A purchasing office for schools and community gardens wants a farming robot: a gantry that tends a raised garden bed, supplied together with the bed. It sows seed, waters plant by plant, presses young weeds into the soil and photographs the crop. Pupils programme it and eat what grows.

The office buys 1,000 a year by tender, at a middle price. Caretakers put it up with hand tools, and every worn part must be replaceable by itself.

It stands outdoors on bare ground through the growing season, in sun, rain and up to 35 °C. Water comes from a garden hose with 3/4 inch hose thread, power from a covered 120 V outlet (NEMA 5-15). Children work beside it, so mains voltage stays off all moving parts, a stop control is within their reach, and nothing may drop when power fails.

The maker assembles outdoor equipment and has the usual access to machining, casting, plastics, sheet metal, rubber, joinery, welding, electronics and catalogue parts.

| Need | Target |
|---|---|
| Plot, with all that moves | 3.5 x 1.5 m at most |
| Height | 1.85 m at most |
| Area sown | 2.4 x 0.8 m at least |
| Soil depth | 0.2 m at least |
| Sowing | 10 mm deep, also when the soil has sunk 80 mm |
| Room for crops over that area | 0.35 m above the soil at least |
| Return to a plant | within 10 mm |
| Load at the tool | 0.5 kg |
| Speed | 80 mm/s level, 16 mm/s vertical |
| Watering | 2 L/min at least |
| Push on a person | 150 N level, 50 N down at most |
| Supply to the machine | 24 V, 150 W |
| Mass without bed | 18 kg at most |

The designer's answer:

## What the bed and the children ask for

The tool must cover 2.4 x 0.8 m and travel from above the crop to below sunken soil. Forces are small: 0.5 kg at the tool, plus the machine's own weight. Children set the upper limits: weak motors, 24 V on the gantry, and a vertical axis that does not fall.

## What the gantry rolls on, and what pulls it

| Choice | Taken | Rejected, and why |
|---|---|---|
| Track | the tops of the bed's walls | Metal rails: 6.2 m of 20 x 20 extrusion at 0.46 kg/m adds 2.9 kg, to 17.9 of the 18 kg allowed, and must be kept straight on swelling timber |
| Drive along the bed | a toothed belt on each wall, one motor per leg | Driven wheels: about 41 N rests on a leg, which at 0.3 friction on wet wood gives 12 N, against 30 N from the belt |
| Vertical drive | Tr8 x 8 screw | Belt: holding 19 N on a 6.37 mm pulley radius takes 121 mN m, against 24 on the screw before friction |
| Tools | one fixed head | Tool changer: water, air and electric contacts that open outdoors |

## Sizes that follow from the head

Bed length: 3,100, less 38 at each end for the belt clips' faces and 324 over the outer wheels, leaves 2,700 of travel.

Bed width: the walls stand 1,062 apart, 1,023 inside. The head reaches 62 from the needle on one side and 26 on the other, and the seed holder stands 43 into the bed. About 885 can be sown.

Height: at the top the needle hangs 394 above the soil, and 500 of stroke takes it 106 below. The four buried braces end 235 below the wall top, 94 under its lowest point.

Walls: 35 free above the soil, 200 of soil and 110 of brace make 345. At 260 the soil over the braces would be 115 deep, 85 too little. Wet soil 310 deep presses a wall with about 0.34 N/mm, 103 above the ground. Braces 612 apart each hold 206 N of it, which pulls their upper screws, 90 above the ground, with 206 x 103 / 90 = 236 N. Two braces 1,020 apart would load them with 393 N, in end grain, where screws hold least.

The 20 x 60 beam stands on edge. With about 15 cm⁴ it sags F L³/48EI = 29 N x 1,062³ / (48 x 69,000 x 150,000), under 0.1 mm, and its upper and lower slots guide the cross-slide.

## Legs that steer loosely

Each foot plate hangs 2.5 outside its wet wall. That lets boards cup, and costs 2.5 of sideways play each way. Four wheels per leg, 300 over the outer axles, stand at -120, -20, 20 and 180 from the column, so the long end lies under the beam and Z axis. The belt passes under the middle wheels, climbs one hollow of the column, wraps the pulley and returns down the other hollow.

If the tool pushes sideways at beam height with 60 N and one foot takes it all, the corner sees 60 N x 0.556 m = 33 N m. Six M5 screws at 3 kN and 0.2 friction hold about 65 N m on the beam.

## Cross-slide and vertical axis

Three fixed wheels run above the beam and two below on eccentric spacers, which take up play. Five more guide the 20 x 20 Z extrusion. The leadscrew's flange nut sits on top of its block, so lifting loads press it home.

| Axis | Needs (estimate) | Has, running / stalled |
|---|---|---|
| Along the bed | 9 kg x 0.8 m/s² = 7 N, plus 15 N drag | 60 / 120 N |
| Across | 2 N, plus 10 N drag | 30 / 60 N |
| Vertical | 2.4 kg = 24 N, plus 10 N friction | 90 / 115 N |

All four motors are NEMA 17, 0.4 N m, without reducers: 80 mm/s on 40 mm a turn and 16 mm/s on 8 mm are both 2 turns a second. Drivers sense a stall, so each axis homes on its stops without switches.

Downward current is cut to 0.15 A, for 25 N of screw thrust. The axis weighs about 19 N, so the needle can press with 44 N. About 39 N of thrust would lift a leg.

## One head for seed, water and pictures

A blunt needle holds seed by vacuum, a rose waters, and an 8 mm camera looks down. The rose's 16 holes of 1.2 have 18 mm² in all, about three times the 2.8 bore of the hose barb, so the barb limits the flow. The barb passes 0.6 x 6.2 mm² x 14 m/s = 3.1 L/min at 1 bar, before losses in the hose and the rose. A 1.5 stainless plate on four screws squeezes the gasket from 2 to 1.6, and comes off for cleaning.

## Materials and processes at 1,000 a year

| Pieces | Material | Process and what it asks |
|---|---|---|
| Walls, ledges, braces | pressure-treated pine | sawn, drilled; cut ends oiled. Planks are 286 wide at most, so each wall is glued up from two with resorcinol before the treatment |
| Beam, columns, Z extrusion | 6063-T6 | V-slot lengths, sawn, anodised |
| Nut bars | 6063-T6 | one section, sawn and tapped |
| Corner brackets, wall belt clips | 6063-T6 | sawn, milled |
| Foot plates, cross-slide plate, Z stops | 6061-T6, 5 mm | laser; axle holes finished by drill |
| Mounts, pump plate, beam belt clips | 5052-H32 | laser, bent where needed; inner radius 4 in 3 mm, 6.5 in 5 mm |
| Wheels; spacers | polycarbonate; 6061-T6, stainless 303 | turned |
| Foot and chain blocks; nut block | acetal | laser; milled |
| Covers, head, box, lid, latches, shelves, guides, seed holder, troughs | ASA | injection moulded; 0.5 to 1° draft |
| Nozzle plate | stainless 304 | laser |
| Gasket; cable seal | EPDM | die-cut; moulded |
| Controller | FR4 | four-layer board |

Moulds suit the belt motors' covers and the shelves, at 3,000 and 4,000 a year. Motors, pulleys, belts, 625 bearings, screw and nut, chains, valve, regulator, pump, camera, supply and fasteners are bought.

## Cables and hoses

The sealed supply is screwed to the bed, so no more than 24 V rides on the gantry, behind a 4 A fuse. Its plug has a ground-fault interrupter. Power and water travel in a chain on ledges outside one wall. A second chain lies on four shelves on the beam, and a third loops over the cross-slide. Cables enter the box from below through a split seal.

## Putting it up and keeping it going

Screw the bed together and fill it. On the bench, fit motor, cover and pulley to each corner bracket before it slides onto its column, because the heads of the lower motor screws end up 0.65 above the column's end, which leaves no room for a bit holder. Slide shelves and legs onto the beam, set the span, and stand the portal on the walls. Roll on the cross-slide with its Z axis, close the eccentrics, then fit belts, the other two chains, cables and hoses. Belts are tensioned by sliding their clips. Wheels, belts and motors are exchanged singly; the lower screws of a leg's motor then need a long, plain 2 mm key.

## Check against the brief

| Target | Verdict |
|---|---|
| Plot | Met: about 3,145 x 1,345 of 3,500 x 1,500, with both chain loops at their outermost |
| Height | Met: 1,742 of 1,850 |
| Area sown | Met: 2,700 x about 885, for 2,400 x 800 |
| Soil depth | Met between the braces: 310, for 200. Over the four braces 345 - 35 - 110 = 200 only while the timber is swollen; dry, it is 235 x 38 / 39 - 35 = 194, so they must be 7 lower |
| Sowing in sunken soil | Reach met: 106 below the filled level, 90 needed. Depth in firm soil to be tested with the sprung needle |
| Room for crops | Met: 394 under the needle, for 350; within 43 of one wall the seed holder hangs lower, outside the sown area |
| Return within 10 mm | To be tested: 2.5 to 3 of play each way, and 5 N sideways bends the lowered Z extrusion 1 mm |
| 0.5 kg | Met: 34 N needed, 90 N there |
| Speed | Met by calculation: 2 turns a second give 80 and 16 mm/s, and the axes need 22 of 60 N, 12 of 30 and 34 of 90 |
| Watering | To be tested |
| Push | To be tested: 120 N level, 44 N down, 49 with the 0.5 kg load |
| 24 V, 150 W | Met: the fuse limits the gantry to 96 W |
| Mass | 15 kg estimated; to be weighed |
| No drop at power failure | To be tested: a relay shorts the Z motor's coils; the axis may sink slowly, since they brake only while it turns. If it sinks, the motor needs a spring-applied brake |
| Stop within reach | Missed from the opposite side and from the bed's other end, since the button travels with the gantry; within reach beside the box, 0.78 m above the ground. Further buttons on the bed must cut the 24 V at the supply, one within a child's reach from every side; their spacing has to be worked out |
| Mains off moving parts | Met: the supply stays on the bed |
| Worn parts replaced singly | Met for wheels, belts and motors; the lead nut, pump, valve and seals are separate pieces too, but their exchange has yet to be tried |
| Rain and heat | To be tested |
| Price | Not costed; parts, moulds and labour have to be, before the tender |
| Put up with hand tools | To be tried by caretakers, with keys, spanners, screwdriver and crimping pliers |
| Pictures, pupils' programmes | Open: camera and computer are there, but the focus has to be tested and the software written |

Weak spots, all still open:
- The gantry only stands on its walls. A push of about 82 N x 145 / 563 = 21 N at beam height starts to tip it. Each foot needs a keeper that hooks under a wooden strip along its wall: outside the wall without ledges, but inside the other, within the seed holder's 43, since a ledge outside lies only 15 - 6 = 9 below the foot plate. Its strength and its clearance on swelling timber have to be worked out.
- At the far stop the head clears the wall by 2.8, and foot play can use 2.5 of that; 1 of bending in the lowered Z extrusion takes the rest. The far belt clip must stand 5 further in, which leaves about 880 to sow.
- The beam's chain passes about 1 above the far motor cover and overhangs the last support. Its sag with cables and a full tube has to be measured; if it rubs, it needs a support beyond the far leg.
- A blunt needle at 44 N can still hurt a hand. It must slide up into the head against a light spring until the flat nozzle plate bears; whether it then still sows in firm soil and presses weeds has to be tested.

The model below has none of this yet. I won't release it before the keepers, the sprung needle, the extra stop buttons, the lower braces and the moved belt clip are in.

design.py (build123d, millimetres) builds the pieces and their assembly, and ends with product, the parts list, where each made piece names the folder of its shop programs. Its other words: bodies: what moves as one, the first standing still; joins: how the copies of a body hold; joints: a tree, each at 0 in the pose drawn; lifts_off: kept on by its weight, or free to be pulled out; stops: copies that meet at the end of a range; couples: gears, screws, belts and cables; followers: pushed along until they touch; cables: drawn only; order: each copy with the way it comes from, and how far; show: about six seconds of the product at work; slings: cloth or cord fast to two bodies; limbs: a latch, tab or flap that bends as part of its piece; yearly: how many are made in a year; spec: the ratings, loads, sizes and flows of such a product; drives: what moves each axis; tools: tool points with their payload; unit: two parts of one bought reducer or screw. Part 1 of 4:

FILE: design.py
"""Trackless gardening gantry on its raised bed: +x along the beam toward the box, +y along the bed."""

from contextlib import contextmanager
from functools import cache
from math import acos, atan2, cos, degrees, dist, pi, radians, sin, sqrt, tan

from build123d import *


# Heights are from the top of the bed's walls; x and y from the middle of the box column.
# Bed: its pine is bought pressure-treated for ground contact (use class 4), and the cut ends and holes are oiled with preservative; each wall is glued up from two planks before the treatment
LUMBER, WALL_H, LEDGE_W, EASED = 39, 345, 64, 3  # the planks come swollen from their treatment; dry, they are 38
SPAN = 1062  # between the middles of the walls, and of the columns
BED_Y0 = -505
BED_L = 3100
LOW_LEDGE_TOP, LOW_LEDGE_L = -88, 1385
HIGH_LEDGE_TOP, HIGH_LEDGE_L = -15, 1715
CORNER_SCREWS_Z = (-60, -130, -200, -285)
LEDGE_SCREWS, LEDGE_SCREW_END = 4, 100  # driven from inside the bed
WOOD_SCREW_D, WOOD_SCREW_L, WOOD_CLEAR, WOOD_PILOT, SMALL_PILOT = 6, 90, 6.5, 4.2, 2.5
SOIL_TOP = -35
SUPPLY_Y, SUPPLY_Z = 1750, -110  # under the high ledge
SUPPLY_L, SUPPLY_W, SUPPLY_H, SUPPLY_PITCH, SUPPLY_EARS = 180, 64, 36, 196, 44
HOSE_Z, LEAD_Z, P_CLIPS_Y = -61, -93, (1060, 1300)  # hose and lead run along the wall under the high ledge
P_CLIP_T, P_CLIP_W, P_CLIP_HOLE, P_CLIP_TAB = 1.2, 10, 4.4, 8
MAINS_D, LEAD_D, CABLE_D, TUBE_D = 7, 5, 4.5, 9.5
CONNECTOR_Y, CONNECTOR_D, CONNECTOR_L = 1530, 18, 70
BRACES, BRACE_PITCH, BRACE_H, BRACE_SCREWS_Z = 4, 612, 110, (-255, -325)  # below the needle's reach; they keep the soil from bowing the walls that guide the gantry

# V-slot section
CELL, SLOT_MOUTH, SLOT_NECK, SLOT_LIP = 20, 9.2, 6.2, 1.8
SLOT_W, SLOT_SIDE, SLOT_FLOOR, SLOT_DEEP = 11, 3.45, 5.7, 6.1
SLOT_PORT, SLOT_CORNER, SLOT_WEB = 4.2, 1.5, 1.5
NUT_BAR_W, NUT_BAR_BACK, NUT_BAR_EDGE, NUT_BAR_T, NUT_BAR_RIB, TEE_NUT_L = 10.4, 6.4, 1.4, 3.5, (6, 1.5), 12
TEE_BALL_D, TEE_BALL_AT = 2, 4.3

# Stock and holes
PLATE, SHEET, BLOCK, SHEET_R, PLATE_R = 5, 3, 12, 4, 6.5
M3_CLEAR, M5_CLEAR, AXLE_HOLE, ECCENTRIC_SEAT, LEAD_IN = 3.4, 5.5, 5.1, 7.1, 0.3
WALL, THICK_WALL, DRAFT = 2.5, 3, 1  # mouldings

# Wheels
WHEEL_D, WHEEL_W, WHEEL_TREAD, WHEEL_BORE, WHEEL_RIB, WHEEL_LEAD = 23.9, 10.2, 5.9, 15.92, 14, 0.3
BEARING_D, BEARING_W, BEARING_RING, SHIM_T = 16, 5, 8.5, 1  # 625 bearings
HUB = BEARING_W + SHIM_T / 2  # from the wheel's middle to a bearing's face
WHEEL_RIDE = WHEEL_D / 2 - (SLOT_MOUTH - WHEEL_TREAD) / 2  # axle above the extrusion's face
SPACER_D, SPACER_L, SPACER_CHAMFER = 8, 6, 0.3
ECCENTRIC_AF, ECCENTRIC_SPIGOT, ECCENTRIC_SPIGOT_L, ECCENTRIC_NOSE_L, ECCENTRIC_LEAD, THROW = 10, 7.05, 2.5, 1, 0.2, 0.5

# Motors, pulleys, belts
MOTOR_S, MOTOR_L, MOTOR_PITCH, MOTOR_PILOT, MOTOR_CAPS, MOTOR_CHAMFER = 42.3, 40, 31, 22, (8, 9), 4.5  # NEMA 17
SHAFT_D, SHAFT_L, SHAFT_FLAT, MOTOR_HOLE = 5, 24, 2, 22.5
TEETH, BELT_PITCH, BELT_W, BELT_BACK, BELT_LAND, TOOTH_H = 20, 2, 5, 0.38, 0.25, 0.75  # GT2
BELT_T, PITCH_R = BELT_BACK + BELT_LAND + TOOTH_H, TEETH * BELT_PITCH / (2 * pi)
BELT_MESHED = 2 * BELT_T - TOOTH_H  # two layers, teeth in teeth
PULLEY_D, PULLEY_L, PULLEY_HUB, PULLEY_FACE = 15, 14, 5.5, 7
COVER_L, COVER_W, COVER_UP, COVER_DOWN = 75, 49.4, 24.5, 22

# Legs
COLUMN_Z, COLUMN_L = 28, 500
FOOT_X = CELL / 2 + BLOCK  # the plate's inner face, 2.5 outside the wet wall: room for it to cup and bow
FOOT_BACK, FOOT_FRONT, FOOT_LOW, FOOT_HIGH, FOOT_TOP = -137, 197, -6, 32, 100
FOOT_WHEELS_Y, FOOT_AXLE_Z = (-120, -20, 20, 180), BELT_T + WHEEL_D / 2
FOOT_SCREWS_Z = (38, 58)
X_CLIP_L, X_CLIP_W, X_CLIP_H, X_CLIP_T, X_CLIP_HEEL, X_CLIP_SET, X_CLIP_SCREW = 31, 20, 15, 5, 3, 38, 22
X_CLIP_GROOVE, X_CLIP_SLOT, X_CLIP_BRIDGE = (7, 3.2), (2, 8), (9, 12)  # wide, deep; across, long; behind the front
X_CLIP_HOLE, X_CLIP_TAKE_UP, X_SLEEVE_AHEAD = 4.5, 8, 5
BRACKET_Z0, BRACKET_Z1, BRACKET_REACH = 447, 573, 67
BRACKET_BEAM_X, GUSSET_Z, FLANGE_Z = -38, 485, 480  # middles of its rows of screws
X_COVER_SUNK = 1.5  # the motor cover's top lies under the bracket's, so that the Y chain rolls out over it
X_MOTOR_Z = BRACKET_Z1 - X_COVER_SUNK - COVER_UP

# Beam and cross-slide; SLIDE_WHEEL and the sizes called ..._AT are from the plate's middle
BEAM_L, BEAM_X1, BEAM_Z = 1200, 93, 563
BEAM_Y = 1.5 * CELL + PLATE + CELL / 2
BEAM_TOP, BEAM_LOW, BEAM_FRONT = BEAM_Z + 1.5 * CELL, BEAM_Z - 1.5 * CELL, BEAM_Y - CELL / 2
Y_CLIP_L, Y_CLIP_SCREWS = 38, (18.5, 31)
Y_CLIP_IN = 10  # the far clip stands in from the beam's end, so that the head comes down inside the far wall
Y_CLIPS_X = (BEAM_X1 - BEAM_L + Y_CLIP_IN + Y_CLIP_L, BEAM_X1 - Y_CLIP_L)  # their front edges
Y_CLIP_SLOT, Y_CLIP_BRIDGE, SLEEVE_L, SLEEVE_T, SLEEVE_AHEAD, SLEEVE_DEEP = (3, 9), (6, 9), 10, 0.5, 7, 5.2
CARRIAGE_X = -587
SLIDE_W, SLIDE_Z0, SLIDE_Z1 = 162, 514, 664
SLIDE_FRONT = BEAM_Y + HUB + SPACER_L
SLIDE_BACK = SLIDE_FRONT + PLATE
SLIDE_WHEEL, TOP_AXLE_Z, LOW_AXLE_Z = 69, BEAM_TOP + WHEEL_RIDE, BEAM_LOW - WHEEL_RIDE
Y_MOTOR_AT, Y_MOTOR_Z = 56, 639
CABLE_SLOT_AT, CABLE_SLOT = 42, (16, 8)  # passes a motor plug

# Z axis
MAST_AT, MAST_Y, MAST_Z, MAST_L = -32, SLIDE_BACK + SPACER_L + HUB, 392, 1000
MAST_BACK, MAST_WHEEL = MAST_Y + CELL / 2, CELL / 2 + WHEEL_RIDE
Z_ECCENTRICS_Z, Z_FIXED_Z = (LOW_AXLE_Z, TOP_AXLE_Z, 652), (LOW_AXLE_Z, 628)
SCREW_AT, SCREW_D, SCREW_L, SCREW_Z, LEAD = 26, 8, 800, 506, 8  # Tr8 x 8, four starts
NUT_BLOCK, NUT_BLOCK_Z, NUT_BLOCK_PITCH, NUT_POCKET, NUT_POCKET_R, NUT_FLOOR = (36, 22, 23), 523, 21, (8.2, 13), 2.5, 4.5
LEAD_NUT_D, LEAD_NUT_L, LEAD_NUT_FLANGE, LEAD_NUT_PCD = 10.2, 10, (22, 3.5), 16  # the standard T8 flange nut
LEAD_NUT_BORE, LEAD_NUT_THREAD = 10.3, 10
COUPLING_D, COUPLING_L, COUPLING_SCREWS = 18, 25, (-6, 7)
Z_MOTOR_Z = SCREW_Z + SCREW_L + 1 + SHAFT_L  # top of the axis
Z_MOUNT_W, Z_MOUNT_TIP, Z_MOUNT_DROP, Z_MOUNT_SCREWS = 50, 35, 57, 37
Z_COVER_W, Z_COVER_H, Z_COVER_PORCH, Z_COVER_EAR = 49.4, 46, 22, 29.5
Z_UP, Z_DOWN = 5, 495  # in this bed the needle meets the soil at 390 and sows down to 420; the rest of the stroke is for soil that lies lower
HEAD_Z, HEAD_H, HEAD_FLOOR, HEAD_HALF, HEAD_PLAY = 390, 30, 2, 13.3, 0.05
ROSE_AT, ROSE_R, PORT_OFFSET, PORT_BOSS = (35, -3), 26, 12, 10  # from the extrusion's middle
HEAD_SCREWS_Z, CAMERA_AT, CAMERA_D, CAMERA_L = (9, 23), -17, 8, 40
CAMERA_BORE, CAMERA_BACK, PORT_BORE, PORT_THREAD, HEAD_DRAIN = CAMERA_D + 0.1, 5, 4.2, 11.5, 14  # the lens stands back from the soil
CAMERA_SCREW_Z, TRAP, TRAP_OUT, TRAP_WALL = 8.6, (2.8, 5.9, 11.9), 8.15, 2  # pocket for the set screw's nut
NOZZLE_T, NOZZLE_REBATE, NOZZLE_D, NOZZLE_RINGS = 1.5, 1.2, 1.2, ((6, 10), (10, 19))
NOZZLE_SCREWS_R, NOZZLE_BOSS, NOZZLE_PILOT, NOZZLE_PILOT_DEEP = 14.5, 6, 2.4, 9
NOZZLE_SCREW_ANGLES = (30, 150, 210, 330)  # either side of the two ports
NOZZLE_GASKET_W, NOZZLE_GASKET_T, NOZZLE_GASKET_SET = 3, 2, 1.6  # its width, and its thickness free and squeezed
PUMP_AT, PUMP_Z, PUMP_L, PUMP_TIES = -65, 662, 58, 12
PUMP_COVER, PUMP_COVER_Z, PUMP_FLANGE = (54, 115, 42), 586, 9
PUMP_SCREWS_Z, PUMP_TAIL, PUMP_FLANGE_LOW = 578, 38, 36
PUMP_COVER_SCREWS = ((0, PUMP_COVER[1] + PUMP_FLANGE / 2), (-PUMP_COVER[0] / 2 - PUMP_FLANGE / 2, PUMP_FLANGE_LOW + 6))
TIED_D, TIE_W, TIE_T, TIE_PITCH, TIE_SLOT = 32, 3.6, 1.2, 18, (3, 6)
SMALL_TIE_W, SMALL_TIE_T, SMALL_TIE_HEAD = 2.5, 1, 4

# Cable chains
CHAIN_W, CHAIN_H, CHAIN_PITCH, CHAIN_T = 37, 20, 25, 1.5
CHAIN_END, CHAIN_HOLE_BACK, CHAIN_HOLES, CHAIN_COMB = 30, 20, 20, 7  # end link: length, holes from its pivot, holes apart, its comb
X_CHAIN_X, X_CHAIN_R, X_CHAIN_LOOP, X_CHAIN_FIXED, X_CHAIN_MOVING = 52, 44, -326, 865, -92
X_CHAIN_LOW = LOW_LEDGE_TOP + CHAIN_H / 2
X_MOUNT_Z = X_CHAIN_LOW + 2 * X_CHAIN_R - CHAIN_H / 2
MOUNT_W, X_MOUNT_REACH, X_MOUNT_UP, X_MOUNT_SCREWS_Z = 36, 47, 26, 17
Y_CHAIN_Y, Y_CHAIN_R, Y_CHAIN_LOOP, Y_CHAIN_DIP = 9, 67, -954, 15
SHELF_Z = BRACKET_Z1  # past the last shelf, the Y chain lies on the far corner bracket's flange
SHELF_W, SHELF_REACH, SHELF_LIP, SHELF_DROP, SHELF_WINDOW = 38, 49, 12, 19, (30, 7)
SHELF_WINDOW_AT = (-SHELF_DROP / 2 - 1, SHELF_REACH / 2 + 1)
SHELVES_X = tuple(-89 - 246 * k for k in range(4))
Y_MOUNT_AT, Y_MOUNT_Z, Y_MOUNT_REACH, Y_MOUNT_DROP, Y_MOUNT_SCREWS_Z, Y_CHAIN_MOVING = -62, 640, 69, 24, 624, -55
Z_CHAIN_AT, Z_CHAIN_R, Z_CHAIN_FIXED, Z_CHAIN_BLOCK = -2.5, 31, 651, 8
Z_CHAIN_LOOP = 950
Z_CHAIN_FRONT = SLIDE_FRONT - Z_CHAIN_BLOCK - CHAIN_H / 2
GUIDES_Z, GUIDE_H, GUIDE_LIP, GUIDE_T = (514, 730, 898), 37, 9, 4.4
GUIDE_DEEP = Z_CHAIN_FRONT + 2 * Z_CHAIN_R + CHAIN_H / 2 - MAST_BACK

# Electronics box
BOX_W, BOX_H, BOX_DEEP, LID_DEEP, BOX_R, BOX_Z, RIM = 120, 178, 54, 20, 10, 344, 3
SEAM_X = CELL / 2 + BOX_DEEP
TAB_W, TAB_END, TAB_HOLE = 60, 103, 97.5
LUGS_Y, LUG_R, LUG_L, KNUCKLE_L, PIN_D, PIN_FREE = 49, 3, 26, 18, 2, 2.2
HINGE_Y, LATCH_Y, LATCH_BACK, LATCH_L = 66.5, 66, 14, 24
LATCH_BEND = 11.5  # from the pin: the latch's arm springs about its middle
CATCH_Y = LATCH_Y + 0.8  # past the latch's pin, so that the seal's push closes the latch
BEAD_IN, BEAD_R, BEAD_H, BARB_IN = 1.3, 1.5, 0.6, 2.6  # a barb on the latch snaps over a bead on the catch; both lie so far inside the latch's pin
CORD_D, GROOVE_W, GROOVE_DEEP, GROOVE_AT = 3, 3.2, 1.9, 0.25  # sponge cord, squeezed 37%
NOTCH_W, NOTCH_DEEP, SEAL_LIP, SEAL_HOLES, SEAL_PITCH = 58, 20, 3, 9, 6
SEAL_BORE, SEAL_GRIP, SEAL_OVER, SEAL_PROUD = 3.8, 1, 1.3, 0.6  # as moulded: it grips cables, wall, notch and lid
WASHER_T, WASHER_SET = 1, 0.8  # sealing washers and gaskets, free and squeezed
BUTTON_D, BUTTON_BACK = 16, 20
BOARD_W, BOARD_H, BOARD_T, BOARD_UP, BOARD_HOLES, BOSS_D, BOSS_H = 100, 130, 1.6, 10, (92, 122), 6.5, 8
PI_AT, PI_SIZE, PI_HOLES, PI_LIFT = (0, 42), (65, 30), (58, 23), 11  # Raspberry Pi Zero
SOCKETS = {"X1": (-36, -44), "X2": (-12, -44), "Y": (12, -44), "Z": (36, -44), "power": (-26, -58), "light": (6, -58), "valve": (18, -58), "pump": (30, -58), "stop": (42, 22)}

# Water, seeds, cables
VALVE_Y, VALVE_Z, VALVE_L, VALVE_TIES, REGULATOR_L = -42, 315, 52, 18, 61
VALVE_X = -(CELL / 2 + SHEET + TIED_D / 2)
VALVE_MOUNT_Z, VALVE_MOUNT_H, VALVE_MOUNT_Y, VALVE_MOUNT_FLANGE, VALVE_MOUNT_SCREWS = 321, 100, -66, 21, 80
GHT_D, GHT_PITCH, GHT_L, GASKET_T, ADAPTER_H, BARB_L = 26.6, 2.209, 11, 2, 15, 16  # 3/4 inch garden hose thread
HOLDER_Z, HOLDER_REACH, HOLDER_END, HOLDER_DROP, HOLDER_SCREWS = 84, 52, 93, 34, 20
HOLDER_SLANT = -45  # where the shelf's slanted front edge reaches its full width
HOLDER_TIP, HOLDER_RIBS = 16, ((9, HOLDER_DROP), (-9, HOLDER_DROP), (-54, 26), (-91, 15))  # place and depth of each
TROUGH, TROUGH_RIM, TROUGHS_X, TROUGH_Y = (15, 28, 14), 2, (18, 40), 74
NOZZLE_SEAT = NOZZLE_T + NOZZLE_GASKET_SET
NEEDLE_Y = MAST_Y + ROSE_AT[1] + PORT_OFFSET
NEEDLE_L, LUER_D, LUER_END, LUER_THREAD, BARB_THREAD = 35, 7.2, 10.5, 12.5, 11
PUMP_PORT, PUMP_PORT_D = 8, 5
ELBOW_Z, ELBOW_TURN, ELBOW_BODY, ELBOW_TIE_Z, TUBE_LANE = 633, 55, 8, 639.5, 10  # TUBE_LANE: off the Z chain's middle
STRIP, STRIP_X, STRIP_Y = (760, 10, 3.5), -100, 11.5  # the light strip and its near end

PX, NX, PY, NY, UP, DOWN = (1, 0, 0), (-1, 0, 0), (0, 1, 0), (0, -1, 0), (0, 0, 1), (0, 0, -1)
FROM_BASE = (Align.CENTER, Align.CENTER, Align.MIN)
FROM_TOP = (Align.CENTER, Align.CENTER, Align.MAX)


def row(middle, count, pitch=CELL):
    return [middle + (k - (count - 1) / 2) * pitch for k in range(count)]


def lean(height, angle=DRAFT):
    return height * tan(radians(angle))


def panel(x0, x1, y0, y1, radius=0):
    """A rectangle between limits, as a sketch."""
    with BuildSketch(mode=Mode.PRIVATE) as sketch:
        with Locations(((x0 + x1) / 2, (y0 + y1) / 2)):
            Rectangle(abs(x1 - x0), abs(y1 - y0))
        if radius:
            fillet(sketch.vertices(), radius)
    return sketch.sketch


def turned(*outline):
    """A body of revolution about z from its (radius, z) outline."""
    with BuildPart() as body:
        with BuildSketch(Plane.XZ):
            Polygon(*outline, align=None)
        revolve(axis=Axis.Z)
    return body.part


def led_in(d, depth):
    """The room of a hole that goes down from z = 0, with a lead-in at its mouth."""
    return turned((0, 0), (0, -depth), (d / 2, -depth), (d / 2, -LEAD_IN), (d / 2 + LEAD_IN, 0))


def bent_angle(leg_x, leg_z, width, thickness, radius):
    """Sheet bent once: the outer faces are z = 0 and x = 0, the legs run along +x and +z."""
    with BuildPart() as angle:
        with BuildSketch(Plane.XZ) as section:
            Polygon((0, 0), (leg_x, 0), (leg_x, thickness), (thickness, thickness), (thickness, leg_z), (0, leg_z), align=None)
            fillet(section.vertices().sort_by_distance((0, 0, 0))[0], radius + thickness)
            fillet(section.vertices().sort_by_distance((thickness, thickness, 0))[0], radius)
        extrude(amount=width / 2, both=True)
        fillet(angle.edges().filter_by(Axis.Z).group_by(Axis.X)[-1] + angle.edges().filter_by(Axis.X).group_by(Axis.Z)[-1], SHEET)
    return angle.part


def hood(outline, height, radius, draft=DRAFT):
    """A drafted body on z = 0 with its top edges rounded."""
    with BuildPart() as body:
        extrude(outline, amount=height, taper=draft)
        fillet(body.edges().group_by(Axis.Z)[-1], radius)
    return body.part


# ---------------------------------------------------------------- bed
LOW_LEDGE_Y, HIGH_LEDGE_Y = BED_Y0, BED_Y0 + BED_L - HIGH_LEDGE_L
END_WALLS_Y = (BED_Y0 + LUMBER / 2, BED_Y0 + BED_L - LUMBER / 2)
BRACES_Y = row(BED_Y0 + BED_L / 2, BRACES, BRACE_PITCH)
WALL_SCREWS = [(y, z) for y in END_WALLS_Y for z in CORNER_SCREWS_Z] + [(y, z) for y in BRACES_Y for z in BRACE_SCREWS_Z]
X_CLIPS_Y = (BED_Y0 + X_CLIP_SET, BED_Y0 + BED_L - X_CLIP_SET)

P_CLIPS = [(d, y, z) for d, z in ((TUBE_D, HOSE_Z), (LEAD_D, LEAD_Z)) for y in P_CLIPS_Y] + [(CONNECTOR_D, CONNECTOR_Y, LEAD_Z)]
P_CLIP_NAMES = {TUBE_D: "Hose clip", LEAD_D: "Lead clip", CONNECTOR_D: "Connector clip"}


def ledge_screws(length):
    return row(length / 2, LEDGE_SCREWS, (length - 2 * LEDGE_SCREW_END) // (LEDGE_SCREWS - 1))


def timber_holes(piece):
    """Each hole of a timber: mouth, direction, diameter, depth, countersink."""
    through = lambda x, y, z, way: ((x, y, z), way, WOOD_CLEAR, LUMBER, 2 * WOOD_SCREW_D)
    pilot = WOOD_SCREW_L - LUMBER + 2
    if piece in ("end wall", "brace"):
        return [((s * (SPAN - LUMBER) / 2, 0, z), (-s, 0, 0), WOOD_PILOT, pilot, 0) for s in (-1, 1) for z in (BRACE_SCREWS_Z if piece == "brace" else CORNER_SCREWS_Z)]
    if piece.endswith("ledge"):
        low = piece == "low ledge"
        holes = [((0, y, -LUMBER / 2), PX, WOOD_PILOT, pilot, 0) for y in ledge_screws(LOW_LEDGE_L if low else HIGH_LEDGE_L)]
        if low:
            return holes + [((x - LUMBER / 2, X_CHAIN_FIXED - LOW_LEDGE_Y, 0), DOWN, SMALL_PILOT, 20, 0) for x in row(X_CHAIN_X, 2, CHAIN_HOLES)]
        return holes
    out = 1 if piece == "chain wall" else -1
    holes = [through(out * LUMBER / 2, y, z, (-out, 0, 0)) for y, z in WALL_SCREWS]
    holes += [((0, y + s * X_CLIP_SCREW, 0), DOWN, SMALL_PILOT, 30, 0) for y, s in zip(X_CLIPS_Y, (-1, 1))]
    if piece == "chain wall":
        for start, length, top in ((LOW_LEDGE_Y, LOW_LEDGE_L, LOW_LEDGE_TOP), (HIGH_LEDGE_Y, HIGH_LEDGE_L, HIGH_LEDGE_TOP)):
            holes += [through(-LUMBER / 2, start + y, top - LUMBER / 2, PX) for y in ledge_screws(length)]
        holes += [((LUMBER / 2, y, z), NX, SMALL_PILOT, 20, 0) for y in row(SUPPLY_Y, 2, SUPPLY_PITCH) for z in row(SUPPLY_Z, 2, SUPPLY_EARS)]
        holes += [((LUMBER / 2, y, z - d / 2 - P_CLIP_TAB), NX, SMALL_PILOT, 20, 0) for d, y, z in P_CLIPS]
    return holes


def timber(piece, plane, section, length):
    with BuildPart() as board:
        with BuildSketch(plane):
            add(section)
        extrude(amount=length)
        for mouth, way, d, depth, sink in timber_holes(piece):
            with Locations(Plane(mouth, z_dir=-Vector(way))):
                if sink:
                    CounterSinkHole(d / 2, sink / 2, depth, 90)
                else:
                    add(turned((0, 0), (0, -depth - 0.3 * d), (d / 2, -depth), (d / 2, 0)), mode=Mode.SUBTRACT)
    return board.part


@cache
def make_chain_wall():
    return timber("chain wall", Plane.XZ.offset(-BED_Y0), panel(-LUMBER / 2, LUMBER / 2, -WALL_H, 0, EASED), -BED_L)


@cache
def make_far_wall():
    return timber("far wall", Plane.XZ.offset(-BED_Y0), panel(-LUMBER / 2, LUMBER / 2, -WALL_H, 0, EASED), -BED_L)


@cache
def make_end_wall():
    return timber("end wall", Plane.YZ.offset((LUMBER - SPAN) / 2), panel(-LUMBER / 2, LUMBER / 2, -WALL_H, 0, EASED), SPAN - LUMBER)


@cache
def make_brace():
    return timber("brace", Plane.YZ.offset((LUMBER - SPAN) / 2), panel(-LUMBER / 2, LUMBER / 2, -WALL_H, BRACE_H - WALL_H, EASED), SPAN - LUMBER)


@cache
def make_low_ledge():
    return timber("low ledge", Plane.XZ, panel(0, LEDGE_W, -LUMBER, 0, EASED), -LOW_LEDGE_L)


@cache
def make_high_ledge():
    return timber("high ledge", Plane.XZ, panel(0, LEDGE_W, -LUMBER, 0, EASED), -HIGH_LEDGE_L)


@cache
def make_soil():
    with BuildPart() as soil:
        Box(SPAN - LUMBER, BED_L - 2 * LUMBER, WALL_H + SOIL_TOP, align=FROM_TOP)
        with Locations((0, 0, -WALL_H - SOIL_TOP)), GridLocations(0, BRACE_PITCH, 1, BRACES):
            Box(SPAN, LUMBER, BRACE_H, align=FROM_BASE, mode=Mode.SUBTRACT)
    return soil.part


# ---------------------------------------------------------------- extrusions
@cache
def v_slot(cells):
    """The 20 mm V-slot section, that many cells along x."""
    half_slot = [(SLOT_MOUTH / 2, 0), (SLOT_NECK / 2, (SLOT_NECK - SLOT_MOUTH) / 2), (SLOT_NECK / 2, -SLOT_LIP), (SLOT_W / 2, -SLOT_LIP), (SLOT_W / 2, -SLOT_SIDE), (SLOT_FLOOR / 2, -SLOT_DEEP)]
    throat, waist = (CELL - SLOT_W) / 2 - SLOT_LIP, CELL / 2 - SLOT_DEEP - SLOT_WEB / sqrt(2)
    quarter = [(SLOT_DEEP, waist), (throat, waist + SLOT_DEEP - throat), (throat, CELL / 2 - SLOT_LIP)]
    half_hollow = quarter + [(-x, y) for x, y in quarter[::-1]]
    mouths = [Location((x, s * CELL / 2), 90 - 90 * s) for x in row(0, cells) for s in (-1, 1)] + [Location((s * cells * CELL / 2, 0), -90 * s) for s in (-1, 1)]
    with BuildSketch(mode=Mode.PRIVATE) as section:
        RectangleRounded(cells * CELL, CELL, SLOT_CORNER)
        with Locations(*mouths):
            Polygon(*half_slot[::-1], *[(-x, y) for x, y in half_slot], align=None, mode=Mode.SUBTRACT)
        with GridLocations(CELL, 0, cells, 1):
            Circle(SLOT_PORT / 2, mode=Mode.SUBTRACT)
        if cells > 1:
            with GridLocations(CELL, 0, cells - 1, 1):
                Polygon(*half_hollow, *[(-x, -y) for x, y in half_hollow], align=None, mode=Mode.SUBTRACT)
    return section.sketch


def extrusion(cells, length):
    with BuildPart() as bar:
        extrude(v_slot(cells), amount=length)
    return bar.part


@cache
def make_beam():
    return extrusion(3, BEAM_L)


@cache
def make_column():
    return extrusion(3, COLUMN_L)


@cache
def make_z_extrusion():
    return extrusion(1, MAST_L)


NUT_BAR_HALF = [(NUT_BAR_BACK / 2, -NUT_BAR_T), (NUT_BAR_W / 2, -NUT_BAR_EDGE), (NUT_BAR_W / 2, 0), (NUT_BAR_RIB[0] / 2, 0), (NUT_BAR_RIB[0] / 2, NUT_BAR_RIB[1])]
NUT_BAR_SECTION = NUT_BAR_HALF + [(-y, z) for y, z in NUT_BAR_HALF[::-1]]


def nut_bar(length, holes):
    """Lies along x behind the lips of a slot, its bearing face on z = 0 and its rib between the lips."""
    with BuildPart() as bar:
        with BuildSketch(Plane.YZ):
            Polygon(*NUT_BAR_SECTION, align=None)
        extrude(amount=length / 2, both=True)
        with GridLocations(CELL, 0, holes, 1):
            Hole(5 / 2)
    return bar.part


@cache
def make_nut_bar_40():
    return nut_bar(2 * CELL, 2)


@cache
def make_nut_bar_60():
    return nut_bar(3 * CELL, 3)


@cache
def make_nut_bar_80():
    return nut_bar(4 * CELL, 4)


@cache
def make_tee_nut():
    """A sprung ball in its back presses on the slot's floor, so that it stays where it is put."""
    with BuildPart() as nut:
        add(nut_bar(TEE_NUT_L, 1))
        with Locations((TEE_BALL_AT, 0, SLOT_LIP - SLOT_DEEP + TEE_BALL_D / 2)):
            Sphere(TEE_BALL_D / 2)
    return nut.part


# ---------------------------------------------------------------- wheels
@cache
def make_v_wheel():
    flank, lead = WHEEL_D / 2 - (WHEEL_W - WHEEL_TREAD) / 2, WHEEL_LEAD
    half = [(WHEEL_D / 2, WHEEL_TREAD / 2), (flank, WHEEL_W / 2), (WHEEL_BORE / 2 + lead, WHEEL_W / 2), (WHEEL_BORE / 2, WHEEL_W / 2 - lead), (WHEEL_BORE / 2, SHIM_T / 2), (WHEEL_RIB / 2, SHIM_T / 2)]
    return turned(*half, *[(r, -z) for r, z in half[::-1]])


def spacer(length):
    with BuildPart() as sleeve:
        Cylinder(SPACER_D / 2, length, align=FROM_BASE)
        chamfer(sleeve.edges().filter_by(GeomType.CIRCLE).sort_by(Axis.Z)[-1], SPACER_CHAMFER)
        with Locations((0, 0, length)):
            add(led_in(AXLE_HOLE, length), mode=Mode.SUBTRACT)
    return sleeve.part


@cache
def make_short_spacer():
    return spacer(SPACER_L)


@cache
def make_long_spacer():
    return spacer(FOOT_X - HUB)


@cache
def make_eccentric_spacer():
    with BuildPart() as eccentric:
        with BuildSketch():
            RegularPolygon(ECCENTRIC_AF / 2, 6, major_radius=False)
        extrude(amount=SPACER_L - ECCENTRIC_NOSE_L)
        Cylinder(SPACER_D / 2, SPACER_L, align=FROM_BASE)
        Cylinder(ECCENTRIC_SPIGOT / 2, ECCENTRIC_SPIGOT_L, align=FROM_TOP)
        chamfer(eccentric.edges().group_by(Axis.Z)[0], ECCENTRIC_LEAD)
        with Locations((THROW, 0, SPACER_L)):
            add(led_in(AXLE_HOLE, SPACER_L + ECCENTRIC_SPIGOT_L), mode=Mode.SUBTRACT)
    return eccentric.part


@cache
def make_bearing_inner():
    return turned((5 / 2, 0), (BEARING_RING / 2, 0), (BEARING_RING / 2, BEARING_W), (5 / 2, BEARING_W))


@cache
def make_bearing_outer():
    seal, rim, out = BEARING_RING / 2 + 0.1, BEARING_D / 2 - 1.4, BEARING_D / 2
    return turned((seal, 0.3), (rim, 0.3), (rim, 0), (out, 0), (out, BEARING_W), (rim, BEARING_W), (rim, BEARING_W - 0.3), (seal, BEARING_W - 0.3))


@cache
def make_shim():
    return turned((AXLE_HOLE / 2, 0), (SPACER_D / 2, 0), (SPACER_D / 2, SHIM_T), (AXLE_HOLE / 2, SHIM_T))


# ---------------------------------------------------------------- legs
FOOT_SCREWS = [(y, z) for y in (-CELL, CELL) for z in FOOT_SCREWS_Z]
PLATE_FACES = ((PLATE, UP), (0, DOWN))
X_MOUNT_SCREWS = [(y, X_MOUNT_SCREWS_Z) for y in row(X_CHAIN_MOVING, 2)]


@cache
def make_foot_plate():
    half = 1.5 * CELL
    with BuildPart() as plate:
        with BuildSketch() as outline:
            add(panel(FOOT_BACK, FOOT_FRONT, FOOT_LOW, FOOT_HIGH))
            add(panel(-half, half, FOOT_LOW, FOOT_TOP))
            fillet(outline.vertices(), 3)
        extrude(amount=PLATE)
        with Locations(*[Plane((y, FOOT_AXLE_Z, z), z_dir=way) for y in FOOT_WHEELS_Y for z, way in PLATE_FACES]):  # either face may be the outer one
            add(led_in(AXLE_HOLE, PLATE), mode=Mode.SUBTRACT)
        with Locations(*FOOT_SCREWS):
            Hole(M5_CLEAR / 2)
        with Locations(*X_MOUNT_SCREWS):
            Hole(5 / 2)
    return plate.part


@cache
def make_foot_block():
    with BuildPart() as block:
        extrude(panel(-1.5 * CELL, 1.5 * CELL, COLUMN_Z, FOOT_TOP, 3), amount=BLOCK)
        with Locations(*FOOT_SCREWS):
            Hole(M5_CLEAR / 2)
    return block.part


BRACKET_FACE_SCREWS = [(x, z) for z in row(BEAM_Z - CELL / 2, 2) for x in row(BRACKET_BEAM_X, 3)] + [(0, z) for z in row(GUSSET_Z, 4)]
BRACKET_FLANGE_SCREWS = [(y, z) for y in (-CELL, CELL) for z in row(FLANGE_Z, 3)]


def corner_bracket(hand):
    """An angle round the column's outer back corner; hand is 1 at the box, -1 opposite."""
    side, back = CELL / 2, 1.5 * CELL
    with BuildPart() as bracket:
        with BuildSketch(Plane.XZ.offset(-back)):
            Polygon((side + PLATE, BRACKET_Z0), (side + PLATE, BRACKET_Z1), (-BRACKET_REACH, BRACKET_Z1), (-BRACKET_REACH, BEAM_LOW), (-side, BRACKET_Z0), align=None)
            with Locations(*BRACKET_FACE_SCREWS):
                Circle(M5_CLEAR / 2, mode=Mode.SUBTRACT)
        extrude(amount=PLATE, dir=PY)
        with BuildSketch(Plane.YZ.offset(side)):
            add(panel(-back, back, BRACKET_Z0, BRACKET_Z1))
            with Locations(*BRACKET_FLANGE_SCREWS):
                Circle(M5_CLEAR / 2, mode=Mode.SUBTRACT)
            with Locations((0, X_MOTOR_Z)):
                Circle(MOTOR_HOLE / 2, mode=Mode.SUBTRACT)
                with GridLocations(MOTOR_PITCH, MOTOR_PITCH, 2, 2):
                    Circle(M3_CLEAR / 2, mode=Mode.SUBTRACT)
        extrude(amount=PLATE, dir=PX)
        if hand < 0:
            mirror(about=Plane.YZ, mode=Mode.REPLACE)
    return bracket.part


@cache
def make_near_corner_bracket():
    return corner_bracket(1)


@cache
def make_far_corner_bracket():
    return corner_bracket(-1)


@cache
def x_clip_section():
    """Its height lies along x, its length along -y."""
    with BuildSketch(mode=Mode.PRIVATE) as section:
        Polygon((0, 0), (0, -X_CLIP_L), (X_CLIP_T, -X_CLIP_L), (X_CLIP_T, -SHEET), (X_CLIP_H, -SHEET), (X_CLIP_H, 0), align=None)
        for corner, radius in (((0, 0), X_CLIP_HEEL), ((X_CLIP_T, -SHEET), 2), ((X_CLIP_T, -X_CLIP_L), 1), ((X_CLIP_H, 0), 1.4), ((X_CLIP_H, -SHEET), 1.4)):
            fillet(section.vertices().sort_by_distance(corner)[0], radius)
    return section.sketch


def clip_slots(bridge, across):
    """Middles of the slots before and behind a clip's bridge; the clip's front edge lies on x = 0."""
    return [(across / 2 - bridge[0], 0), (-across / 2 - bridge[1], 0)]


@cache
def make_x_belt_clip():
    """The belt goes round the bridge and back on itself; its sleeve lies in the groove. Slid on its screw, the clip sets the tension. The upright is the gantry's stop."""
    across, long = X_CLIP_SLOT
    with BuildPart() as clip:
        with BuildSketch(Plane((0, 0, 0), x_dir=UP, z_dir=PY)):
            add(x_clip_section())
        extrude(amount=X_CLIP_W / 2, both=True)
        extrude(panel(-X_CLIP_BRIDGE[1] - across, 5, *row(0, 2, X_CLIP_GROOVE[0]), 2), amount=X_CLIP_GROOVE[1], mode=Mode.SUBTRACT)
        with BuildSketch():
            with Locations(*clip_slots(X_CLIP_BRIDGE, across)):
                SlotOverall(long, across, rotation=90)
            with Locations((-X_CLIP_SCREW, 0)):
                SlotCenterToCenter(X_CLIP_TAKE_UP, X_CLIP_HOLE)
        extrude(amount=X_CLIP_T, mode=Mode.SUBTRACT)
    return clip.part


@cache
def make_y_belt_clip():
    """The belt goes round the bridge; slid along the beam, the clip sets its tension."""
    across, long = Y_CLIP_SLOT
    with BuildPart() as clip:
        with BuildSketch():
            add(panel(-Y_CLIP_L, 0, -CELL / 2, CELL / 2, 2))
            with Locations(*clip_slots(Y_CLIP_BRIDGE, across)):
                SlotOverall(long, across, rotation=90, mode=Mode.SUBTRACT)
        extrude(amount=SHEET)
        with Locations(*[(-x, 0) for x in Y_CLIP_SCREWS]):
            Hole(M5_CLEAR / 2)
    return clip.part


COVER_FACE = Plane((0, 0, 0), x_dir=PY, z_dir=(1, 0, -lean(1, DRAFT / 2)))


@cache
def motor_cover_room():
    half = COVER_W / 2 - WALL
    with BuildPart() as room:
        add(hood(panel(-10, COVER_L - WALL, -half, half, 1.5), COVER_UP + COVER_DOWN - WALL, 1, DRAFT / 2))
        split(bisect_by=COVER_FACE.offset(THICK_WALL))
    return room.part


@cache
def make_motor_cover():
    """Open underneath, at z = 0; the drafted wall at x = 0 is clamped between motor and plate."""
    with BuildPart() as cover:
        add(hood(panel(-10, COVER_L, -COVER_W / 2, COVER_W / 2, 4), COVER_UP + COVER_DOWN, 3.5, DRAFT / 2))
        split(bisect_by=COVER_FACE)
        add(motor_cover_room(), mode=Mode.SUBTRACT)
        with BuildSketch(COVER_FACE):
            with Locations((0, COVER_DOWN)):
                Circle(MOTOR_HOLE / 2)
                with GridLocations(MOTOR_PITCH, MOTOR_PITCH, 2, 2):
                    Circle(M3_CLEAR / 2)
            add(panel(-MOTOR_HOLE / 2, MOTOR_HOLE / 2, -1, COVER_DOWN))
        extrude(amount=THICK_WALL, mode=Mode.SUBTRACT)
    return cover.part


@cache
def make_x_chain_mount():
    with BuildPart() as mount:
        add(bent_angle(X_MOUNT_REACH, X_MOUNT_UP + SHEET, MOUNT_W, SHEET, SHEET_R))
        with Locations(*[(x - FOOT_X - PLATE, 0) for x in row(X_CHAIN_X, 2, CHAIN_HOLES)]):
            Hole(M5_CLEAR / 2)
        with Locations(*[Plane((0, y, X_MOUNT_SCREWS_Z - X_MOUNT_Z + SHEET), z_dir=PX) for y in row(0, 2)]):
            Hole(M5_CLEAR / 2)
    return mount.part


@cache
def make_valve_mount():
    """Its flange hides the cables that climb the column."""
    with BuildPart() as mount:
        add(bent_angle(1.5 * CELL - VALVE_MOUNT_Y, VALVE_MOUNT_FLANGE, VALVE_MOUNT_H, SHEET, SHEET_R))
        with Locations((-VALVE_MOUNT_Y, 0)), GridLocations(0, VALVE_MOUNT_SCREWS, 1, 2):
            Hole(M5_CLEAR / 2)
        with BuildSketch(), Locations((VALVE_Y - VALVE_MOUNT_Y, VALVE_Z - VALVE_MOUNT_Z)), GridLocations(TIE_PITCH, 2 * VALVE_TIES, 2, 2):
            RectangleRounded(*TIE_SLOT, 1)
        extrude(amount=SHEET, mode=Mode.SUBTRACT)
    return mount.part


def trough_windows():
    with BuildSketch(mode=Mode.PRIVATE) as windows:
        with Locations(*[(-TROUGH_Y, z) for z in TROUGHS_X]):
            RectangleRounded(TROUGH[1] + 0.4, TROUGH[0] + 0.4, 3.2)
    return windows.sketch


@cache
def make_trough_holder():
    """The back lies on z = 0, the shelf's top on y = 0."""
    half = 1.5 * CELL
    with BuildPart() as holder:
        with BuildSketch():
            Polygon((half, 0), (-HOLDER_END, 0), (-HOLDER_END, -HOLDER_TIP), (-half, -HOLDER_DROP), (half, -HOLDER_DROP), align=None)
        extrude(amount=THICK_WALL)
        extrude(panel(-HOLDER_END, half, -THICK_WALL - 0.3, 5), amount=HOLDER_REACH, taper=DRAFT / 2)
        for x, drop in HOLDER_RIBS:
            extrude(panel(x - 1.3, x + 1.3, -drop, -1), amount=HOLDER_REACH - 2, taper=DRAFT / 2)
            with BuildSketch(Plane.YZ.offset(x)):
                Polygon((-drop - 1, THICK_WALL), (-THICK_WALL - 1, HOLDER_REACH - 2), (-THICK_WALL - 1, HOLDER_REACH), (-drop - 1, HOLDER_REACH), align=None)
            extrude(amount=2, both=True, mode=Mode.SUBTRACT)
        split(bisect_by=Plane.XZ)
        with BuildSketch(Plane.XZ.offset(-1)):
            Polygon((half, THICK_WALL), (half, HOLDER_REACH), (HOLDER_SLANT, HOLDER_REACH), align=None)
        extrude(amount=HOLDER_DROP + 2, dir=NY, mode=Mode.SUBTRACT)
        with Locations(*[(x, -HOLDER_SCREWS) for x in (-CELL, CELL)]):
            Hole(M5_CLEAR / 2)
        with BuildSketch(Plane.XZ):
            add(trough_windows())
        extrude(amount=THICK_WALL + 0.5, mode=Mode.SUBTRACT)
    return holder.part


@cache
def trough_room():
    return hood(panel(1.5 - TROUGH[0] / 2, TROUGH[0] / 2 - 1.5, 1.5 - TROUGH[1] / 2, TROUGH[1] / 2 - 1.5, 1.8), TROUGH[2] - 1.5, 1)


@cache
def make_seed_trough():
    """Its mouth lies on z = 0; it hangs by its rim."""
    x, y = TROUGH[0] / 2, TROUGH[1] / 2
    with BuildPart() as trough:
        add(hood(panel(-x, x, -y, y, 3.3), TROUGH[2], 2.5))
        extrude(panel(-x - TROUGH_RIM, x + TROUGH_RIM, -y - TROUGH_RIM, y + TROUGH_RIM, 4), amount=1.5)
        add(trough_room(), mode=Mode.SUBTRACT)
    return trough.part

@cache
def make_chain_shelf():
    """Carries the Y chain. The back lies on z = 0, the shelf's top on y = 0."""
    half, lip = SHELF_W / 2, SHELF_REACH - THICK_WALL
    with BuildPart() as shelf:
        with BuildSketch(Plane.YZ.offset(-half)):
            Polygon((0, 0), (0, lip), (SHELF_LIP, lip + lean(SHELF_LIP)), (SHELF_LIP, SHELF_REACH), (-THICK_WALL, SHELF_REACH), (-THICK_WALL - lean(lip, DRAFT / 2), THICK_WALL), (-SHELF_DROP, THICK_WALL), (-SHELF_DROP, 0), align=None)
        extrude(amount=SHELF_W, dir=PX)
        with BuildSketch(Plane.XZ.offset(1)):
            Polygon((-half, 0), (THICK_WALL - half, 0), (THICK_WALL - half - lean(SHELF_REACH, DRAFT / 2), SHELF_REACH), (-half, SHELF_REACH), align=None)
        extrude(amount=SHELF_DROP - 1, dir=NY)
        extrude(panel(-half, half, -SHELF_DROP, SHELF_LIP + 1), amount=SHELF_REACH, taper=DRAFT / 2, mode=Mode.INTERSECT)
        with BuildSketch(Plane.YZ.offset(-half)), Locations(SHELF_WINDOW_AT):
            SlotOverall(*SHELF_WINDOW, rotation=90)
        extrude(amount=THICK_WALL, dir=PX, mode=Mode.SUBTRACT)
        with Locations(*[(x, BEAM_Z - SHELF_Z) for x in row(0, 2)]):
            Hole(M5_CLEAR / 2)
        with Locations(*[Plane((0, 0, z), z_dir=PY) for z in row(BEAM_FRONT - Y_CHAIN_Y, 2, CHAIN_HOLES)]):
            Hole(M5_CLEAR / 2, THICK_WALL + 0.5)
    return shelf.part


# ---------------------------------------------------------------- cross-slide
Y_FIXED = [(x, TOP_AXLE_Z) for x in row(0, 3, SLIDE_WHEEL)]
Y_ECCENTRIC = [(x, LOW_AXLE_Z) for x in (-SLIDE_WHEEL, SLIDE_WHEEL)]
Z_FIXED = [(MAST_AT + MAST_WHEEL, z) for z in Z_FIXED_Z]
Z_ECCENTRIC = [(MAST_AT - MAST_WHEEL, z) for z in Z_ECCENTRICS_Z]
Y_AXLE_HOLES = [(x, z, AXLE_HOLE) for x, z in Y_FIXED] + [(x - THROW, z, ECCENTRIC_SEAT) for x, z in Y_ECCENTRIC]
Z_AXLE_HOLES = [(x, z, AXLE_HOLE) for x, z in Z_FIXED] + [(x, z - THROW, ECCENTRIC_SEAT) for x, z in Z_ECCENTRIC]
SLIDE_AXLE_HOLES = [((x, y, z), way, d) for holes, (z, way) in zip((Y_AXLE_HOLES, Z_AXLE_HOLES), PLATE_FACES) for x, y, d in holes]  # each led in from its wheel's side
NUT_BLOCK_SCREWS = [(x, NUT_BLOCK_Z) for x in row(SCREW_AT, 2, NUT_BLOCK_PITCH)]
LEAD_NUT_SEAT = (0, -NUT_BLOCK[1] / 2, MAST_Y - SLIDE_BACK)
Y_MOUNT_SCREWS = [(x, Y_MOUNT_SCREWS_Z) for x in row(Y_MOUNT_AT, 2)]
Z_CHAIN_SCREWS = [(x, Z_CHAIN_FIXED) for x in row(Z_CHAIN_AT, 2, CHAIN_HOLES)]


@cache
def make_cross_slide_plate():
    with BuildPart() as plate:
        with BuildSketch():
            add(panel(-SLIDE_W / 2, SLIDE_W / 2, SLIDE_Z0, SLIDE_Z1, 5))
            with Locations((CABLE_SLOT_AT, TOP_AXLE_Z)):
                SlotOverall(*CABLE_SLOT, mode=Mode.SUBTRACT)
        extrude(amount=PLATE)
        for mouth, way, d in SLIDE_AXLE_HOLES:
            with Locations(Plane(mouth, z_dir=way)):
                add(led_in(d, PLATE), mode=Mode.SUBTRACT)
        for places, d in ((NUT_BLOCK_SCREWS, M5_CLEAR), (Y_MOUNT_SCREWS + Z_CHAIN_SCREWS, 5)):
            with Locations(*places):
                Hole(d / 2)
        with Locations((Y_MOTOR_AT, Y_MOTOR_Z)):
            Hole(MOTOR_HOLE / 2)
            with GridLocations(MOTOR_PITCH, MOTOR_PITCH, 2, 2):
                Hole(M3_CLEAR / 2)
    return plate.part


@cache
def make_nut_block():
    """Sits on z = 0; the leadscrew runs along y. The shop has no four-start tap, so the screw's own flange nut sits in the bore"""
    with BuildPart() as block:
        Box(*NUT_BLOCK, align=FROM_BASE)
        with BuildSketch(Plane.XY.offset(NUT_FLOOR)), GridLocations(NUT_BLOCK_PITCH, 0, 2, 1):
            RectangleRounded(*NUT_POCKET, NUT_POCKET_R)  # keeps a locknut from turning
        extrude(amount=NUT_BLOCK[2], mode=Mode.SUBTRACT)
        with GridLocations(NUT_BLOCK_PITCH, 0, 2, 1):
            Hole(M5_CLEAR / 2)
        with Locations(Plane(LEAD_NUT_SEAT, x_dir=UP, z_dir=NY)):
            add(led_in(LEAD_NUT_BORE, NUT_BLOCK[1]), mode=Mode.SUBTRACT)
            with GridLocations(LEAD_NUT_PCD, 0, 2, 1):
                Hole(3 / 2, LEAD_NUT_THREAD)
    return block.part


@cache
def make_y_chain_mount():
    with BuildPart() as mount:
        add(bent_angle(Y_MOUNT_REACH, Y_MOUNT_DROP, MOUNT_W, SHEET, SHEET_R))
        with Locations(*[(SLIDE_FRONT - y, Y_MOUNT_AT - Y_CHAIN_MOVING) for y in row(Y_CHAIN_Y, 2, CHAIN_HOLES)]):
            Hole(M5_CLEAR / 2)
        with Locations(*[Plane((0, y, Y_MOUNT_Z - Y_MOUNT_SCREWS_Z), z_dir=PX) for y in row(0, 2)]):
            Hole(M5_CLEAR / 2)
    return mount.part


@cache
def make_z_chain_block():
    with BuildPart() as block:
        extrude(panel(-CHAIN_W / 2, CHAIN_W / 2, -CELL / 2, CELL / 2, 3), amount=Z_CHAIN_BLOCK)
        with GridLocations(CHAIN_HOLES, 0, 2, 1):
            Hole(M5_CLEAR / 2)
    return block.part


# ---------------------------------------------------------------- Z axis
Z_MOUNT_REACH = SCREW_AT - MAST_AT - CELL / 2


@cache
def make_z_motor_mount():
    with BuildPart() as mount:
        add(bent_angle(Z_MOUNT_REACH + Z_MOUNT_TIP, Z_MOUNT_DROP, Z_MOUNT_W, PLATE, PLATE_R))
        with Locations((Z_MOUNT_REACH, 0)):
            Hole(MOTOR_HOLE / 2)
            with GridLocations(MOTOR_PITCH, MOTOR_PITCH, 2, 2):
                Hole(M3_CLEAR / 2)
            with GridLocations(2 * Z_COVER_EAR, 0, 2, 1):
                Hole(3 / 2)
        with Locations(*[Plane((0, 0, z), z_dir=PX) for z in row(Z_MOUNT_SCREWS, 2)]):
            Hole(M5_CLEAR / 2)
    return mount.part


@cache
def z_cover_room():
    half = Z_COVER_W / 2 - WALL
    return hood(panel(-half, half, -half, half + Z_COVER_PORCH, 1.5), Z_COVER_H - WALL, 1, DRAFT / 2)


@cache
def make_z_motor_cover():
    """It overhangs the mount at +y, where the motor's cable drops out."""
    half = Z_COVER_W / 2
    with BuildPart() as cover:
        add(hood(panel(-half, half, -half, half + Z_COVER_PORCH, 4), Z_COVER_H, 3.5, DRAFT / 2))
        extrude(panel(-Z_COVER_EAR - 4, Z_COVER_EAR + 4, -7, 7, 3), amount=WALL)
        add(z_cover_room(), mode=Mode.SUBTRACT)
        with GridLocations(2 * Z_COVER_EAR, 0, 2, 1):
            Hole(M3_CLEAR / 2)
    return cover.part


@cache
def make_z_stop():
    with BuildPart() as stop:
        extrude(panel(-CELL / 2, CELL / 2, -CELL / 2, CELL / 2, 2), amount=PLATE)
        Hole(M5_CLEAR / 2)
    return stop.part


GUIDE_MIDDLE = Z_CHAIN_AT - MAST_AT
GUIDE_NEAR, GUIDE_FAR = row(GUIDE_MIDDLE, 2, CHAIN_W + 0.8)
GUIDE_INSIDE = [(GUIDE_NEAR - lean(GUIDE_DEEP), 0), (GUIDE_NEAR, GUIDE_DEEP), (GUIDE_FAR, GUIDE_DEEP), (GUIDE_FAR + lean(GUIDE_LIP), GUIDE_DEEP - GUIDE_LIP)]


@cache
def make_z_chain_guide():
    """Hooks round the Z chain's back run; the lowest one takes the chain's end in its slot."""
    t, top = GUIDE_T, GUIDE_DEEP + GUIDE_T
    outside = [(GUIDE_FAR + t + lean(GUIDE_LIP), GUIDE_DEEP - GUIDE_LIP), (GUIDE_FAR + t - lean(t), top), (GUIDE_NEAR - t, top), (GUIDE_NEAR - t - lean(GUIDE_DEEP), t), (lean(t) - CELL / 2, t), (-CELL / 2, 0)]
    with BuildPart() as guide:
        with BuildSketch(Plane.XZ) as section:
            Polygon(*GUIDE_INSIDE, *outside, align=None)
            fillet(section.vertices().group_by(Axis.Y)[-1], t)
        extrude(amount=GUIDE_H / 2, both=True)
        extrude(panel(-CELL, 2 * GUIDE_MIDDLE, -GUIDE_H / 2, GUIDE_H / 2), amount=top, taper=DRAFT, mode=Mode.INTERSECT)
        with GridLocations(0, CELL, 1, 2):
            Cone(M5_CLEAR / 2, M5_CLEAR / 2 + lean(t), t, align=FROM_BASE, mode=Mode.SUBTRACT)
        with BuildSketch(Plane.XY.offset(top)), Locations((GUIDE_MIDDLE, 0)):
            SlotCenterToCenter(CHAIN_HOLES, M5_CLEAR + 2 * lean(t))
        extrude(amount=-t, taper=DRAFT, mode=Mode.SUBTRACT)
    return guide.part


@cache
def make_pump_plate():
    """Drawn from behind, with its origin under the middle of the cover's open end."""
    mast, edge, top = PUMP_AT - MAST_AT, PUMP_COVER[0] / 2, PUMP_COVER[1] + PUMP_FLANGE
    low = PUMP_SCREWS_Z - 2 * CELL - PUMP_COVER_Z
    with BuildPart() as plate:
        with BuildSketch() as outline:
            Polygon((mast - CELL / 2, low), (mast - CELL / 2 + PUMP_TAIL, low), (edge, 0), (edge, top), (mast - CELL / 2, top), align=None)
            fillet(outline.vertices(), 3)
            with Locations((0, PUMP_Z - PUMP_COVER_Z)), GridLocations(TIE_PITCH, 2 * PUMP_TIES, 2, 2):
                RectangleRounded(*TIE_SLOT, 1, mode=Mode.SUBTRACT)
        extrude(amount=SHEET)
        with Locations(*[(mast, z - PUMP_COVER_Z) for z in row(PUMP_SCREWS_Z, 4)]):
            Hole(M5_CLEAR / 2)
        with Locations(*PUMP_COVER_SCREWS):
            Hole(3 / 2)
    return plate.part


@cache
def pump_cover_room():
    half = PUMP_COVER[0] / 2 - WALL
    return hood(panel(-half, half, -60, PUMP_COVER[1] - WALL, 1.5), PUMP_COVER[2] - WALL, 1)


@cache
def make_pump_cover():
    """Open toward its plate and, at y = 0, underneath."""
    half, tall, deep = PUMP_COVER[0] / 2, PUMP_COVER[1], PUMP_COVER[2]
    with BuildPart() as cover:
        add(hood(panel(-half, half, -10, tall, 4), deep, 3.5))
        extrude(panel(-half - PUMP_FLANGE, half - 4, PUMP_FLANGE_LOW, tall + PUMP_FLANGE, 3), amount=WALL)
        split(bisect_by=Plane((0, 0, 0), z_dir=(0, 1, -lean(1))))
        add(pump_cover_room(), mode=Mode.SUBTRACT)
        with Locations(*PUMP_COVER_SCREWS):
            Hole(M3_CLEAR / 2)
    return cover.part


WATER_PORT, VACUUM_PORT = [(ROSE_AT[0], y) for y in row(ROSE_AT[1], 2, 2 * PORT_OFFSET)]
NOZZLE_SCREWS = [(ROSE_AT[0] + NOZZLE_SCREWS_R * cos(radians(a)), ROSE_AT[1] + NOZZLE_SCREWS_R * sin(radians(a))) for a in NOZZLE_SCREW_ANGLES]


def rose_outline(inset, neck):
    """The water chamber's outline: a circle, and its tangents from the socket's corners, from x = neck on."""
    corners, centre, radius = [], Vector(ROSE_AT), ROSE_R - inset
    for side in (-1, 1):
        corner = Vector(CELL / 2, side * HEAD_HALF) - centre
        angle = atan2(corner.Y, corner.X) - side * acos(ROSE_R / corner.length)
        outward = Vector(cos(angle), sin(angle))
        touch, start = centre + outward * radius, centre + corner - outward * inset
        corners.append((start + (touch - start) * ((neck - start.X) / (touch.X - start.X)), touch))
    with BuildSketch(mode=Mode.PRIVATE) as outline:
        with BuildLine():
            Polyline(corners[1][1], corners[1][0], corners[0][0], corners[0][1])
            ThreePointArc(corners[0][1], centre + Vector(radius, 0), corners[1][1])
        make_face()
    return outline.sketch


@cache
def head_chamber():
    with BuildPart() as chamber:
        extrude(rose_outline(THICK_WALL, HEAD_HALF), amount=HEAD_H - THICK_WALL, taper=DRAFT / 2)
        extrude(rose_outline(THICK_WALL - NOZZLE_REBATE, HEAD_HALF - NOZZLE_REBATE), amount=NOZZLE_SEAT, taper=DRAFT / 2)
    return chamber.part


@cache
def nut_trap():
    with BuildPart() as trap:
        extrude(panel(CAMERA_AT - TRAP_OUT, CAMERA_AT - TRAP_OUT + TRAP[0], *row(0, 2, TRAP[1])), amount=TRAP[2], taper=DRAFT / 2)
    return trap.part


@cache
def head_moulding():
    """Socket for the extrusion, tube for the camera, and a water chamber through which the vacuum passes in a tube."""
    with BuildPart() as head:
        extrude(rose_outline(0, CELL / 2), amount=HEAD_H, taper=DRAFT / 2)
        extrude(panel(-HEAD_HALF, HEAD_HALF, -HEAD_HALF, HEAD_HALF, 2.5), amount=HEAD_H, taper=DRAFT / 2)
        extrude(panel(CAMERA_AT - TRAP_OUT - TRAP_WALL, CAMERA_AT, *row(0, 2, TRAP[1] + 2 * TRAP_WALL), 1.5), amount=TRAP[2] + TRAP_WALL, taper=DRAFT / 2)
        with Locations((CAMERA_AT, 0)):
            Cone(CAMERA_D / 2 + THICK_WALL + lean(HEAD_H, DRAFT / 2), CAMERA_D / 2 + THICK_WALL, HEAD_H, align=FROM_BASE)
            Cone(CAMERA_D / 2 - 0.4, CAMERA_D / 2 - 0.1, HEAD_H, align=FROM_BASE, mode=Mode.SUBTRACT)
        with BuildSketch(Plane.XY.offset(HEAD_H)):
            side = CELL + 2 * HEAD_PLAY + 2 * lean(HEAD_H - HEAD_FLOOR, DRAFT / 2)
            RectangleRounded(side, side, 1.2)
        extrude(amount=HEAD_FLOOR - HEAD_H, taper=DRAFT / 2, mode=Mode.SUBTRACT)
        extrude(panel(*row(0, 2, HEAD_DRAIN), *row(0, 2, HEAD_DRAIN), 2), amount=HEAD_FLOOR, mode=Mode.SUBTRACT)  # lets the rain out of the slots
        add([head_chamber(), nut_trap()], mode=Mode.SUBTRACT)
        for port, low in ((VACUUM_PORT, NOZZLE_SEAT), (WATER_PORT, HEAD_H - PORT_THREAD)):
            with Locations((*port, low)):
                Cone(PORT_BOSS / 2, PORT_BOSS / 2 + lean(HEAD_H - low, DRAFT / 2), HEAD_H - low, align=FROM_BASE)
                Cone(4 / 2, 3.4 / 2, HEAD_H - low, align=FROM_BASE, mode=Mode.SUBTRACT)
        with Locations(*[(x, y, NOZZLE_T) for x, y in NOZZLE_SCREWS]):  # the plate stops on these bosses
            tall = HEAD_H - THICK_WALL - NOZZLE_T
            Cone(NOZZLE_BOSS / 2, NOZZLE_BOSS / 2 + lean(tall, DRAFT / 2), tall, align=FROM_BASE)
            Cone(NOZZLE_PILOT / 2, NOZZLE_PILOT / 2 - lean(NOZZLE_PILOT_DEEP, DRAFT / 2), NOZZLE_PILOT_DEEP, align=FROM_BASE, mode=Mode.SUBTRACT)
    return head.part
